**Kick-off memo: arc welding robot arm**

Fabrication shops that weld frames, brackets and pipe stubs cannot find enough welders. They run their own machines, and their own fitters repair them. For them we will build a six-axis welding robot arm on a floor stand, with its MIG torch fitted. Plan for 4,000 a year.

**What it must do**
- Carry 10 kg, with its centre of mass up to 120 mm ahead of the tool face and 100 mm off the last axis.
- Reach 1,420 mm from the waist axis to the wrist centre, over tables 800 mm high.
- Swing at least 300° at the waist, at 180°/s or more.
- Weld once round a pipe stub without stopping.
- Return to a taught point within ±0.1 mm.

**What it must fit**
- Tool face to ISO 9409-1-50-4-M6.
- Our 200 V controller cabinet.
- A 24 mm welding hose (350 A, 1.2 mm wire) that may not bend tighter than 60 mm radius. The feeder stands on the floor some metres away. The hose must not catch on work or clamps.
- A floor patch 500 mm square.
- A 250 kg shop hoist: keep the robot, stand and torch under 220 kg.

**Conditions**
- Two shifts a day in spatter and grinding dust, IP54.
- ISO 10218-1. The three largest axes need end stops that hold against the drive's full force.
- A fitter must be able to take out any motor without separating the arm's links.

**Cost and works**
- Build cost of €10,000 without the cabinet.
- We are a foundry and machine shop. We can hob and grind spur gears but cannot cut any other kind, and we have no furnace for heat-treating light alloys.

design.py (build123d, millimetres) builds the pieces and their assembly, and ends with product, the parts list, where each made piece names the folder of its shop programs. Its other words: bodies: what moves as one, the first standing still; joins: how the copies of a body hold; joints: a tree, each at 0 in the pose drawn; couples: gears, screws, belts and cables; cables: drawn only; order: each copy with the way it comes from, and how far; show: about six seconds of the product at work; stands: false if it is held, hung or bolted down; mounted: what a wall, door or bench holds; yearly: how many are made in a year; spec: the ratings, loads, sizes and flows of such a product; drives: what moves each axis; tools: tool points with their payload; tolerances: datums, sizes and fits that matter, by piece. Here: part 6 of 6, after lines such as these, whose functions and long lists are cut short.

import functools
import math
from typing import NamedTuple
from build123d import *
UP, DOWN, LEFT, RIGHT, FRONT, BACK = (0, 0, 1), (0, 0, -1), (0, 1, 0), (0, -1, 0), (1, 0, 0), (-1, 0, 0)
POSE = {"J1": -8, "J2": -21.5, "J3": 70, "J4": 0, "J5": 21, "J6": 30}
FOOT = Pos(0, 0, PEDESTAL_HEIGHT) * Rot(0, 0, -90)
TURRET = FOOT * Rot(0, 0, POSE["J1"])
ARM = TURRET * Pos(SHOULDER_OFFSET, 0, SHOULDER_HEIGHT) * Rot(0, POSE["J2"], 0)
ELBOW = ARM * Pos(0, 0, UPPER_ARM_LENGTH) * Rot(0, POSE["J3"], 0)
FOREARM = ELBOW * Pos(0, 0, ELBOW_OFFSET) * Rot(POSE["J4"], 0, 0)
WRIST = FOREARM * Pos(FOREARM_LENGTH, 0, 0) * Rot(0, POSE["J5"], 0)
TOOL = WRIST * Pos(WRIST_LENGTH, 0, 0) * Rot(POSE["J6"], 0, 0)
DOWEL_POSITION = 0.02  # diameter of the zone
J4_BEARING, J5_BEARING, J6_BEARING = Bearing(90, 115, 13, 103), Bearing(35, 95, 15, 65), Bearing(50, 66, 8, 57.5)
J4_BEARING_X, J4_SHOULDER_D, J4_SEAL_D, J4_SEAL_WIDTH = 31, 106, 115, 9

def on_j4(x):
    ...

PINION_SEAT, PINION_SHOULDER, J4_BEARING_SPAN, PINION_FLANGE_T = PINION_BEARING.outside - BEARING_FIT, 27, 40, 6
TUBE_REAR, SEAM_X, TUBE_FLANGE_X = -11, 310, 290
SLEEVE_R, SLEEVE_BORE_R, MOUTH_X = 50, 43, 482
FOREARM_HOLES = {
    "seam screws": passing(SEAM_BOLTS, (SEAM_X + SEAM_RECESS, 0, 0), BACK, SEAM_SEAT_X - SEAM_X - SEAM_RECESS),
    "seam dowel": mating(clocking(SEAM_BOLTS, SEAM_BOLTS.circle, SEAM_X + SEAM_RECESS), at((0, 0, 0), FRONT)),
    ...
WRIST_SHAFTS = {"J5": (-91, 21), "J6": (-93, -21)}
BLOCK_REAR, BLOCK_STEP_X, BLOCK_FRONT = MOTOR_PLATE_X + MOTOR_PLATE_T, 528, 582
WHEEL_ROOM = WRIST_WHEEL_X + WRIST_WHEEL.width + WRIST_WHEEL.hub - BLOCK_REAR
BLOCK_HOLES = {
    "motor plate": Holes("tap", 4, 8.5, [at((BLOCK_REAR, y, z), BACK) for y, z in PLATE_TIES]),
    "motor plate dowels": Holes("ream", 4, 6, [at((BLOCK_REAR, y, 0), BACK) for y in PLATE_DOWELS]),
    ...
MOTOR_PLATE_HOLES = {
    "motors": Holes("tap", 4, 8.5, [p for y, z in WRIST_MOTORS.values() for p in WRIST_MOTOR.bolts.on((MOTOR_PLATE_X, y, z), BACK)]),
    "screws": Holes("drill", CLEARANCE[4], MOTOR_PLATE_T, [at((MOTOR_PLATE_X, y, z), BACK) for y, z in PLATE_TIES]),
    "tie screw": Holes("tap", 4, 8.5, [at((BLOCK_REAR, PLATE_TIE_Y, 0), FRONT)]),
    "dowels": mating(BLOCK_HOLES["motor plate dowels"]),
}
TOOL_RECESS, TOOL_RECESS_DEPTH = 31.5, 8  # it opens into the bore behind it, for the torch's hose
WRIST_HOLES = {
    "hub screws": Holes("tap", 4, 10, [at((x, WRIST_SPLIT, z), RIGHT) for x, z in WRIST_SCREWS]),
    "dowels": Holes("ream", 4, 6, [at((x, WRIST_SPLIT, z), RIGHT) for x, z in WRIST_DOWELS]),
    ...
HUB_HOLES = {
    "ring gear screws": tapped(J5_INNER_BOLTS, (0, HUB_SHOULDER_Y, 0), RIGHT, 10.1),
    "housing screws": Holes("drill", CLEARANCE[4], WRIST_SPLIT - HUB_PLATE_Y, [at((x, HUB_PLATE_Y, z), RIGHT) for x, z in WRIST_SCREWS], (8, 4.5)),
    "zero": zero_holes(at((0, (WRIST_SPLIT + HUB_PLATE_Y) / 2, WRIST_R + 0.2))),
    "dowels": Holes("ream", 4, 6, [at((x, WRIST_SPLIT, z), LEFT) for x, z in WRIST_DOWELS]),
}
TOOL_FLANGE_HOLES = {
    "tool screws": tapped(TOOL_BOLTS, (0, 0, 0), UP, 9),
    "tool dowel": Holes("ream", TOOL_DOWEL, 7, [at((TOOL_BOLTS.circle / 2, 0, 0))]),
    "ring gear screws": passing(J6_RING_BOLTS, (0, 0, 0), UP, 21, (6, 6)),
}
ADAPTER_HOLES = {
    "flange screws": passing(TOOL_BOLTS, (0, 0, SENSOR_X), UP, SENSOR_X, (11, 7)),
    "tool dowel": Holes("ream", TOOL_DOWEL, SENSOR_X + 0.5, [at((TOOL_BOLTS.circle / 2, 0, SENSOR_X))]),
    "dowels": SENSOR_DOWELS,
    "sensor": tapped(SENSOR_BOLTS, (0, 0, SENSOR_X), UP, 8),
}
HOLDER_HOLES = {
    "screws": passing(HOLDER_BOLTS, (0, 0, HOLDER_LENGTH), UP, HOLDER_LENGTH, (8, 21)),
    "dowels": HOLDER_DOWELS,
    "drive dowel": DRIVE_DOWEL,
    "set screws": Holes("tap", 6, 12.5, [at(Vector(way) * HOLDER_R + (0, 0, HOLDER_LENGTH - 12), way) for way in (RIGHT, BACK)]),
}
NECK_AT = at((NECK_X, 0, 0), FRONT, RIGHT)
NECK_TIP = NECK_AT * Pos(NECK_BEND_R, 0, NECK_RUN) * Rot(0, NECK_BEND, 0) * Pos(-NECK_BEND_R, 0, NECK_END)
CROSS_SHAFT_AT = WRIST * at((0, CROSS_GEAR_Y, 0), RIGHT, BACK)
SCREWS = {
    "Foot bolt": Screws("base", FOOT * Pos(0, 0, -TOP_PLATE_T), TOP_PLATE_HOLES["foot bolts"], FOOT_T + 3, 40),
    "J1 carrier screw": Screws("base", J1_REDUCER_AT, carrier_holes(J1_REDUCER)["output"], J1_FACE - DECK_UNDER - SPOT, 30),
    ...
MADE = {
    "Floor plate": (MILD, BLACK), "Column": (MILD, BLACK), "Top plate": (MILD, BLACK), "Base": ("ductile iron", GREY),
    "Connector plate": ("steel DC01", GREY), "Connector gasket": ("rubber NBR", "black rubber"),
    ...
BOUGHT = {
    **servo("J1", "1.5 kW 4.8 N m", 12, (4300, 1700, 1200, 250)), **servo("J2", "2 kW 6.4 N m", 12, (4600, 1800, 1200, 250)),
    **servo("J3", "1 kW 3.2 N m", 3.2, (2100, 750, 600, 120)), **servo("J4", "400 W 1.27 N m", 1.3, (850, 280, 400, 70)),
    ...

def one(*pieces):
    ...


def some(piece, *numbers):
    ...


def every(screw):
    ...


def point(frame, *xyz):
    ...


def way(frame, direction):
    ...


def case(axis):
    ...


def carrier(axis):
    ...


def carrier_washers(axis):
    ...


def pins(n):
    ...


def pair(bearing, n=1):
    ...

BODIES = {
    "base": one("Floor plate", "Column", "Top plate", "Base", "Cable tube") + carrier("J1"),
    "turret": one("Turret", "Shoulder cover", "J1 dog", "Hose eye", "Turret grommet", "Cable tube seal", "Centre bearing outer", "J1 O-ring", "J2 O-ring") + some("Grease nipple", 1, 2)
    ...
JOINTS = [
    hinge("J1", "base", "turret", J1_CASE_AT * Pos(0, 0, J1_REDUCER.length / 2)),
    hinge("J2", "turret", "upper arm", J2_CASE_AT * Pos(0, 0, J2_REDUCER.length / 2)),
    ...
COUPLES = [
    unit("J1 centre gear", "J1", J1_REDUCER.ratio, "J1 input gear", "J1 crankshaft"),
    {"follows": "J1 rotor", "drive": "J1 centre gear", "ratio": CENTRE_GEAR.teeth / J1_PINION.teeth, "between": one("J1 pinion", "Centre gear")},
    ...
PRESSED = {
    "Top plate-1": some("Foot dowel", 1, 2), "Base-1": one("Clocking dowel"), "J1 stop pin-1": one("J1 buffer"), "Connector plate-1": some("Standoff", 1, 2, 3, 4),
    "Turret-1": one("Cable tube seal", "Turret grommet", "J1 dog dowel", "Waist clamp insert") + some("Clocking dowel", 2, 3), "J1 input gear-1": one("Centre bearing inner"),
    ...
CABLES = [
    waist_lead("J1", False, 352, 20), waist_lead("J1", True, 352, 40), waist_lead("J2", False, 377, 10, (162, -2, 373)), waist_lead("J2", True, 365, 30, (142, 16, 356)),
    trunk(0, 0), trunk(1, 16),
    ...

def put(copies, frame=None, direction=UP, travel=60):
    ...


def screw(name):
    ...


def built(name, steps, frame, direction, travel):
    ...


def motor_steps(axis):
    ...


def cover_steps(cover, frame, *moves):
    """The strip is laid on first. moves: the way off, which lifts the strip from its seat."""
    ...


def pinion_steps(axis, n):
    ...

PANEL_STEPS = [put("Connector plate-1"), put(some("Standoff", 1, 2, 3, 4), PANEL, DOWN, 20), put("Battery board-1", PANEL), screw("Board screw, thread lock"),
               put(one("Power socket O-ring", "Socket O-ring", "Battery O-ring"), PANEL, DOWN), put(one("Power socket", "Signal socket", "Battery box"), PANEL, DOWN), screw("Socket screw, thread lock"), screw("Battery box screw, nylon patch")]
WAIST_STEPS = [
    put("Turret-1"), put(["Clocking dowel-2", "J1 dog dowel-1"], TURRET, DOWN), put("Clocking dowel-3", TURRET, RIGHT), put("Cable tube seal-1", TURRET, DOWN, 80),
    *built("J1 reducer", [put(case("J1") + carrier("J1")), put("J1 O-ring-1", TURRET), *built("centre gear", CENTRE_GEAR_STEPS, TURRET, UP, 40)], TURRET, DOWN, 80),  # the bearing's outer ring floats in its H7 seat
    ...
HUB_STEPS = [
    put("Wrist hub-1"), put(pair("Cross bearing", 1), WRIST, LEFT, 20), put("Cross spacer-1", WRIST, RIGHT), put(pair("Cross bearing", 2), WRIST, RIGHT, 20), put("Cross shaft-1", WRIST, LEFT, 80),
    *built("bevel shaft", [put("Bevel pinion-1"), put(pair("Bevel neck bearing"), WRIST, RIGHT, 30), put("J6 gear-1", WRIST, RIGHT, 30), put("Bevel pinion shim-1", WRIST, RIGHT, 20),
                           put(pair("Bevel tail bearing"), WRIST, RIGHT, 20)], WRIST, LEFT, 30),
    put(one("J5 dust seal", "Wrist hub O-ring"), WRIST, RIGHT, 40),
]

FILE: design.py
WRIST_STEPS = [
    put("Wrist housing-1"), put("J6 rear seal-1", WRIST, FRONT), *built("bevel ring", [put("Bevel ring-1"), put("Seal sleeve-1", WRIST, BACK, 20)], WRIST, FRONT, 60),
    put("Bevel ring shim-1", WRIST, FRONT, 20), put("Bearing cap O-ring-1", WRIST, FRONT, 20),
    *built("tool flange", [put("Bearing cap-1"), put("J6 front seal-1", WRIST, FRONT, 20), put("Tool flange-1", WRIST, FRONT, 30), put(pair("J6 bearing"), WRIST, BACK, 20)], WRIST, FRONT, 30),
    screw("Bearing cap screw"), screw("Bevel ring screw"),
    screw("Wrist grease plug"), put("Hose liner-1", WRIST, BACK, 90), put(pins(3), WRIST, RIGHT, 20), *built("wrist hub", HUB_STEPS, WRIST, RIGHT, 40), screw("Wrist hub screw"),  # on liquid flange sealant
]
BLOCK_STEPS = [
    put("Drive block-1"), *pinion_steps("J5", 1), *pinion_steps("J6", 2), put(pins(2), FOREARM, BACK, 20),
    *built("motor plate", [put("Motor plate-1"), put("Bulkhead seal-1", FOREARM, BACK, 20)], FOREARM, BACK, 30), screw("Motor plate screw"), screw("Tie screw"),
    *motor_steps("J5"), *motor_steps("J6"), put(every("Wrist motor screw"), FOREARM, BACK, 170),
]
FOREARM_STEPS = [
    put("Forearm housing-1"), *built("forearm tube", [put("Forearm tube-1"), put(["Conduit ring-1", "Clocking dowel-7"], FOREARM, FRONT, 20)], FOREARM, BACK, 60),
    put(every("Seam screw"), FOREARM, FRONT, MOUTH_X - SEAM_X + 30), {"put": one("Forearm grommet"), "path": [way(FOREARM, move) for move in ((0, -12, 0), (45, 0, 0), (0, -70, 0))]},
    put("J5 output seal-1", FOREARM, LEFT, 30), put(pair("J5 bearing"), FOREARM, LEFT, 30), screw("J5 bearing screw, thread lock"), *built("wrist", WRIST_STEPS, FOREARM, LEFT, 60),
    put("J5 shim-1", FOREARM, RIGHT), put("J5 ring gear-1", FOREARM, RIGHT), screw("J5 ring screw"),
    put(pins(1), FOREARM, RIGHT), *built("wrist drive", BLOCK_STEPS, FOREARM, RIGHT, 90), screw("Drive block screw"),
    put("J6 shim-1", FOREARM, RIGHT), put("Parallel key-1", CROSS_SHAFT_AT, FRONT, 8), put("J6 ring gear-1", FOREARM, RIGHT), put("End washer-2", FOREARM, RIGHT), screw("Cross shaft screw, thread lock"), screw("Grease plug"),
    put("J4 wear sleeve-1", FOREARM, BACK, 90),
]
J4_PINION_STEPS = [put("Pinion housing-1"), put(pair("J4 pinion bearing", 1), ELBOW, DOWN, 20), put("J4 pinion spacer-1", ELBOW),
                   put(pair("J4 pinion bearing", 2), ELBOW, UP, 20), put("Pinion shim-1", ELBOW, UP, 20), put("J4 hypoid pinion-1", ELBOW, UP, 80)]
ELBOW_STEPS = [
    put("Elbow housing-1"), put(["Clocking dowel-6", "J3 buffer-1"], ELBOW, RIGHT), screw("J3 buffer screw"),
    put("J4 front seal-1", ELBOW, FRONT, 20), put(pair("J4 bearing"), ELBOW, BACK, 110), put("J4 retainer-1", ELBOW, BACK, 100), put(every("Retainer screw"), ELBOW, BACK, 110),
    *built("forearm", FOREARM_STEPS, ELBOW, FRONT, 90), put("J4 spacer-1", ELBOW, BACK, 100), put("J4 shim-1", ELBOW, BACK, 80),
    put("J4 ring gear-1", ELBOW, BACK, 80), screw("J4 ring screw"), put("J4 rear seal-1", ELBOW, BACK, 80),
    *built("J4 pinion", J4_PINION_STEPS, ELBOW, DOWN, 100), screw("Pinion housing screw"), put("J4 wheel-1", ELBOW, DOWN), put("End washer-1", ELBOW, DOWN), screw("J4 wheel screw, thread lock"),
    put("Gear case O-ring-1", ELBOW, DOWN), put("J4 gear case-1", ELBOW, DOWN), screw("Gear case screw"), *motor_steps("J4"), screw("J4 motor screw"),
    *built("rear cover", [put("Rear cover-1"), put("Rear cover O-ring-1", ELBOW, FRONT, 20), put("Guide tube-1", ELBOW, BACK, 80),
                          put("Grease nipple-3", ELBOW, BACK, 20), screw("J4 drain plug")], ELBOW, BACK, 80), screw("Rear cover screw"),
    *built("conduit", [put("Conduit-1"), put("Cable bush-1", ELBOW, BACK, 80)], ELBOW, BACK, 460),
    put("Elbow grommet-1", ELBOW, UP, 20), put("Socket box-1", ELBOW, UP, 100), put(every("Socket box screw"), ELBOW, UP, 80), put(some("Wrist lead plug", 1, 2, 3, 4), ELBOW, BACK, 15),
    *built("J3 reducer", [put(case("J3") + carrier("J3")), put("J3 O-ring-1", ELBOW, LEFT), put("J3 carrier O-ring-1", ELBOW, RIGHT, 20)], ELBOW, RIGHT, 60),
    screw("J3 case screw"), put("Grease nipple-4", ELBOW, DOWN, 20),
    *motor_steps("J3"), screw("J3 motor screw"), put("Junction box-1", ELBOW, LEFT), put("Harness bracket-1", ELBOW, RIGHT), screw("Junction box screw"),
    put("Trunk clamp-1", ELBOW, FRONT, 20), screw("Trunk clamp screw, nylon patch"), put("Hose clip-1", ELBOW, FRONT, 20), screw("Clamp and clip screw, nylon patch"),
    put("Hose clip-2", ELBOW, RIGHT, 30), screw("Hose clip screw, nylon patch"), *cover_steps("Elbow cover", ELBOW, (-2, 20, 0), (0, 200, 0)),
]
NECK_STEPS = [put("Torch neck-1"), put("Gas diffuser-1", TOOL * NECK_TIP), {"put": one("Neck sleeve"), "along": "Torch neck-1"}, {"put": one("Wire liner"), "in_place": "threaded"},
              *[put(copy, TOOL * NECK_TIP) for copy in one("Nozzle insulator", "Contact tip", "Gas nozzle")]]
# The leads are threaded and plugged before each cover goes on, the split grommets close round them, and drain plugs go in with thread sealant
# The wrist's leads go in and out while the conduit is drawn: each plug passes the ring's bore, and its lead slips through the gate into the notch.
ORDER = [
    put("Floor plate-1"), put("Column-1", FOOT), put("Top plate-1", FOOT), put(some("Floor anchor", 1, 2, 3, 4), FOOT), put(some("Foot dowel", 1, 2), FOOT),
    *built("waist", WAIST_STEPS, FOOT, UP, 100), put(some("Foot washer", 1, 2, 3, 4), FOOT), screw("Foot bolt"),
    put("Waist clamp insert-1", TURRET, UP, 20), put("Waist clamp-1", TURRET, UP, 20), screw("Waist clamp screw"),
    *motor_steps("J1"), screw("J1 motor screw"), put("Turret grommet-1", TURRET, RIGHT, 20),
    put(some("Grease nipple", 1, 2), TURRET, UP, 20), put("Hose eye-1", TURRET, UP, 20), screw("Hose eye screw"),
    *built("J2 reducer", [put(case("J2") + carrier("J2")), put("J2 O-ring-1", TURRET, LEFT)], TURRET, RIGHT, 60), screw("J2 case screw"),
    *motor_steps("J2"), screw("J2 motor screw"), *cover_steps("Shoulder cover", TURRET, (0, 3, 3), (0, 220, 0)),
    put("J2 carrier O-ring-1", ARM, RIGHT, 20), *built("upper arm", [put("Upper arm-1"), put(one("J2 buffer") + some("Clocking dowel", 4, 5), ARM, LEFT), screw("J2 buffer screw"),
                                                                     screw("Blanking screw"), screw("Arm drain plug")], ARM, RIGHT, 60),
    put(carrier_washers("J2"), ARM, RIGHT), screw("J2 carrier screw"),
    *built("elbow", ELBOW_STEPS, ELBOW, LEFT, 60), put(carrier_washers("J3"), ARM, RIGHT), screw("J3 carrier screw"),
    put("Connector gasket-1", FOOT, BACK), *built("connector plate", PANEL_STEPS, FOOT, BACK, 60), screw("Connector plate screw"),
    put(some("Clamp insert", 1, 2), ARM, RIGHT), put(some("Harness clamp", 1, 2), ARM, RIGHT), screw("Harness clamp screw"),
    put("Forearm gasket-1", FOREARM, RIGHT), put("Side cover-1", FOREARM, RIGHT), screw("Side cover screw"),
    put("Tool dowel-1", TOOL, FRONT, 20), put("Torch adapter-1", TOOL, FRONT), screw("Adapter screw"),
    put(some("Torch dowel", 1, 2), TOOL, FRONT, 20), put("Collision sensor-1", TOOL, FRONT), screw("Sensor screw"),
    *built("holder", [put("Torch holder-1"), put(some("Torch dowel", 3, 4), TOOL, BACK, 20), put("Torch dowel-5", TOOL, FRONT, 20)], TOOL, FRONT, 60), screw("Holder screw"), put("Wire drive-1", TOOL, FRONT),
    *[put(copy, TOOL, direction, 20) for copy, direction in zip(every("Holder set screw, nylon patch"), (DOWN, RIGHT))],
    *built("neck", NECK_STEPS, TOOL, FRONT, 50), screw("Neck clamp screw"), put("Hose plug-1", FOOT),
]


def drive(axis, rated, peak, speed, **more):
    return {"joint": axis, "by": one(f"{axis} motor stator", f"{axis} motor rotor"), "rated": rated, "peak": peak, "speed": speed, "brake": True, **more}


APPROACH, HOP, RETREAT = (-23, 34, -45, 25, 33, -122), (42, 33, -48, 0, 36, 44), (36, 29, -45, 0, 37, -242)
FILLET = [(-22.1, 41.7, -43.6, 28.2, 24.5, -126.1), (-13.6, 36.1, -36.3, 30.1, 20.2, -120), (-4, 32.4, -31.7, 31.1, 16.2, -112), (6.4, 30.8, -29.9, 31, 12.5, -102.3)]
STUB = [(39.5, 38.2, -41.9, 0, 24.2, 71.5), (43.7, 37.3, -40.8, 0, 24, 30.7), (46.5, 32.8, -35.2, 0, 22.9, -11.5),
        (46.1, 26.9, -28.4, 0, 22, -56.9), (42.2, 23, -24.3, 0, 21.8, -105.8), (37.2, 24.2, -25.5, 0, 21.8, -155.8),
        (34.7, 29.4, -31.2, 0, 22.3, -203.3), (35.9, 35.1, -38, 0, 23.4, -247.1), (39.5, 38.2, -41.9, 0, 24.2, -288.5)]


def pose(seconds, angles, **more):
    return {"move": dict(zip(POSE, angles)), "seconds": seconds, **more}


def weld(seam, seconds):
    return [pose(0.4, seam[0]), *[pose(seconds, angles, steady=True) for angles in seam[1:]]]


def dowel_positions(table):
    return [{"at": point(place, 0, 0, -3), "d": holes.d, "position": DOWEL_POSITION} for name, holes in table.items() if name.endswith(("dowels", "tool dowel")) for place in holes.places]


# Each pair of dowel holes is reamed in one set-up. The drive block's rear seats are probed from its through bores. The J4 bearing's seat is gauged on the machine.
TOLERANCES = {
    **{piece: {"features": dowel_positions(table)} for piece, table in (
        ("Wrist housing", WRIST_HOLES), ("Wrist hub", HUB_HOLES), ("Forearm housing", FOREARM_HOLES), ("Motor plate", MOTOR_PLATE_HOLES),
        ("Torch adapter", ADAPTER_HOLES), ("Torch holder", HOLDER_HOLES))},
    "Tool flange": {"features": dowel_positions(TOOL_FLANGE_HOLES) + [{"at": [0, 0, -TOOL_RECESS_DEPTH / 2], "d": TOOL_RECESS, "size": "H7"}]},
    "Drive block": {"features": dowel_positions(BLOCK_HOLES) + [{"at": [x, y, z], "d": PINION_SEAT, "position": DOWEL_POSITION}
                                                                for y, z in WRIST_SHAFTS.values() for x in (BLOCK_REAR + WHEEL_ROOM + 5, BLOCK_FRONT - 5)]},
    "Elbow housing": {"features": [{"at": list(on_j4(J4_BEARING_X + J4_BEARING.width / 2)), "d": J4_BEARING.outside, "size": "H7"}]},
}

product = {
    "name": "Six-axis arc welding robot arm",
    "yearly": 4000,
    "pieces": {
        **{name: {"folder": name.lower().replace(" ", "_"), "material": material, "finish": finish} for name, (material, finish) in MADE.items()},
        **BOUGHT,
        **{name: {"bought": f"{s.standard} M{s.holes.d}x{s.length}", "finish": "blackened steel"} for name, s in SCREWS.items()},
    },
    "bodies": {body: copies + [copy for name, s in SCREWS.items() if s.body == body for copy in every(name)] for body, copies in BODIES.items()},
    "joins": [
        ["Column-1", "Floor plate-1", "weld"], ["Top plate-1", "Column-1", "weld"],  # MIG fillets
        ["Gas diffuser-1", "Torch neck-1", "solder"],  # silver brazed by torch, not in a furnace
        ["Wire drive-1", "Torch neck-1", "clamp"], *[[f"Harness clamp-{n}", f"Clamp insert-{n}", "clamp"] for n in (1, 2)],
        *[[f"{link} cover seal-1", f"{link} cover-1", "glue"] for link in ("Shoulder", "Elbow")],
        *[[copy, seat, "press"] for seat, copies in PRESSED.items() for copy in copies],
    ],
    "joints": JOINTS,
    "couples": COUPLES,
    # Motor torque times ratio and efficiency, or what the gears bear, whichever is less; the amplifier limits the current to that. J5 also bears J6's torque over 1.33.
    "drives": [drive("J1", 440, 1225, 210), drive("J2", 600, 1500, 190), drive("J3", 245, 612, 210),
               drive("J4", 45, 80, 400), drive("J5", 35, 60, 400), drive("J6", 12, 20, 600, **{"with": "J5"})],
    "tools": [{"on": "Tool flange-1", "at": point(TOOL, 0, 0, 0), "payload_kg": 10}],
    "cables": CABLES,
    "order": ORDER,
    "show": [pose(0.7, APPROACH), *weld(FILLET, 0.4), pose(0.6, HOP), *weld(STUB, 0.25), pose(0.4, RETREAT), pose(0.8, [0] * 6)],
    "tolerances": TOLERANCES,
    "stands": False,
    "mounted": ["Floor plate-1", *some("Floor anchor", 1, 2, 3, 4)],
    "spec": {"grams": 196000, "volts": 200, "watts": 1000, "ip": 54, "mates": [["Tool flange-1", "PCD 50"]],
             "flows": [{"of": "argon", "bar": 0.2, "in": point(TOOL * NECK_AT, 0, 4.7, 3), "out": point(TOOL * NECK_TIP, 0, 5.5, 46)}]},
}
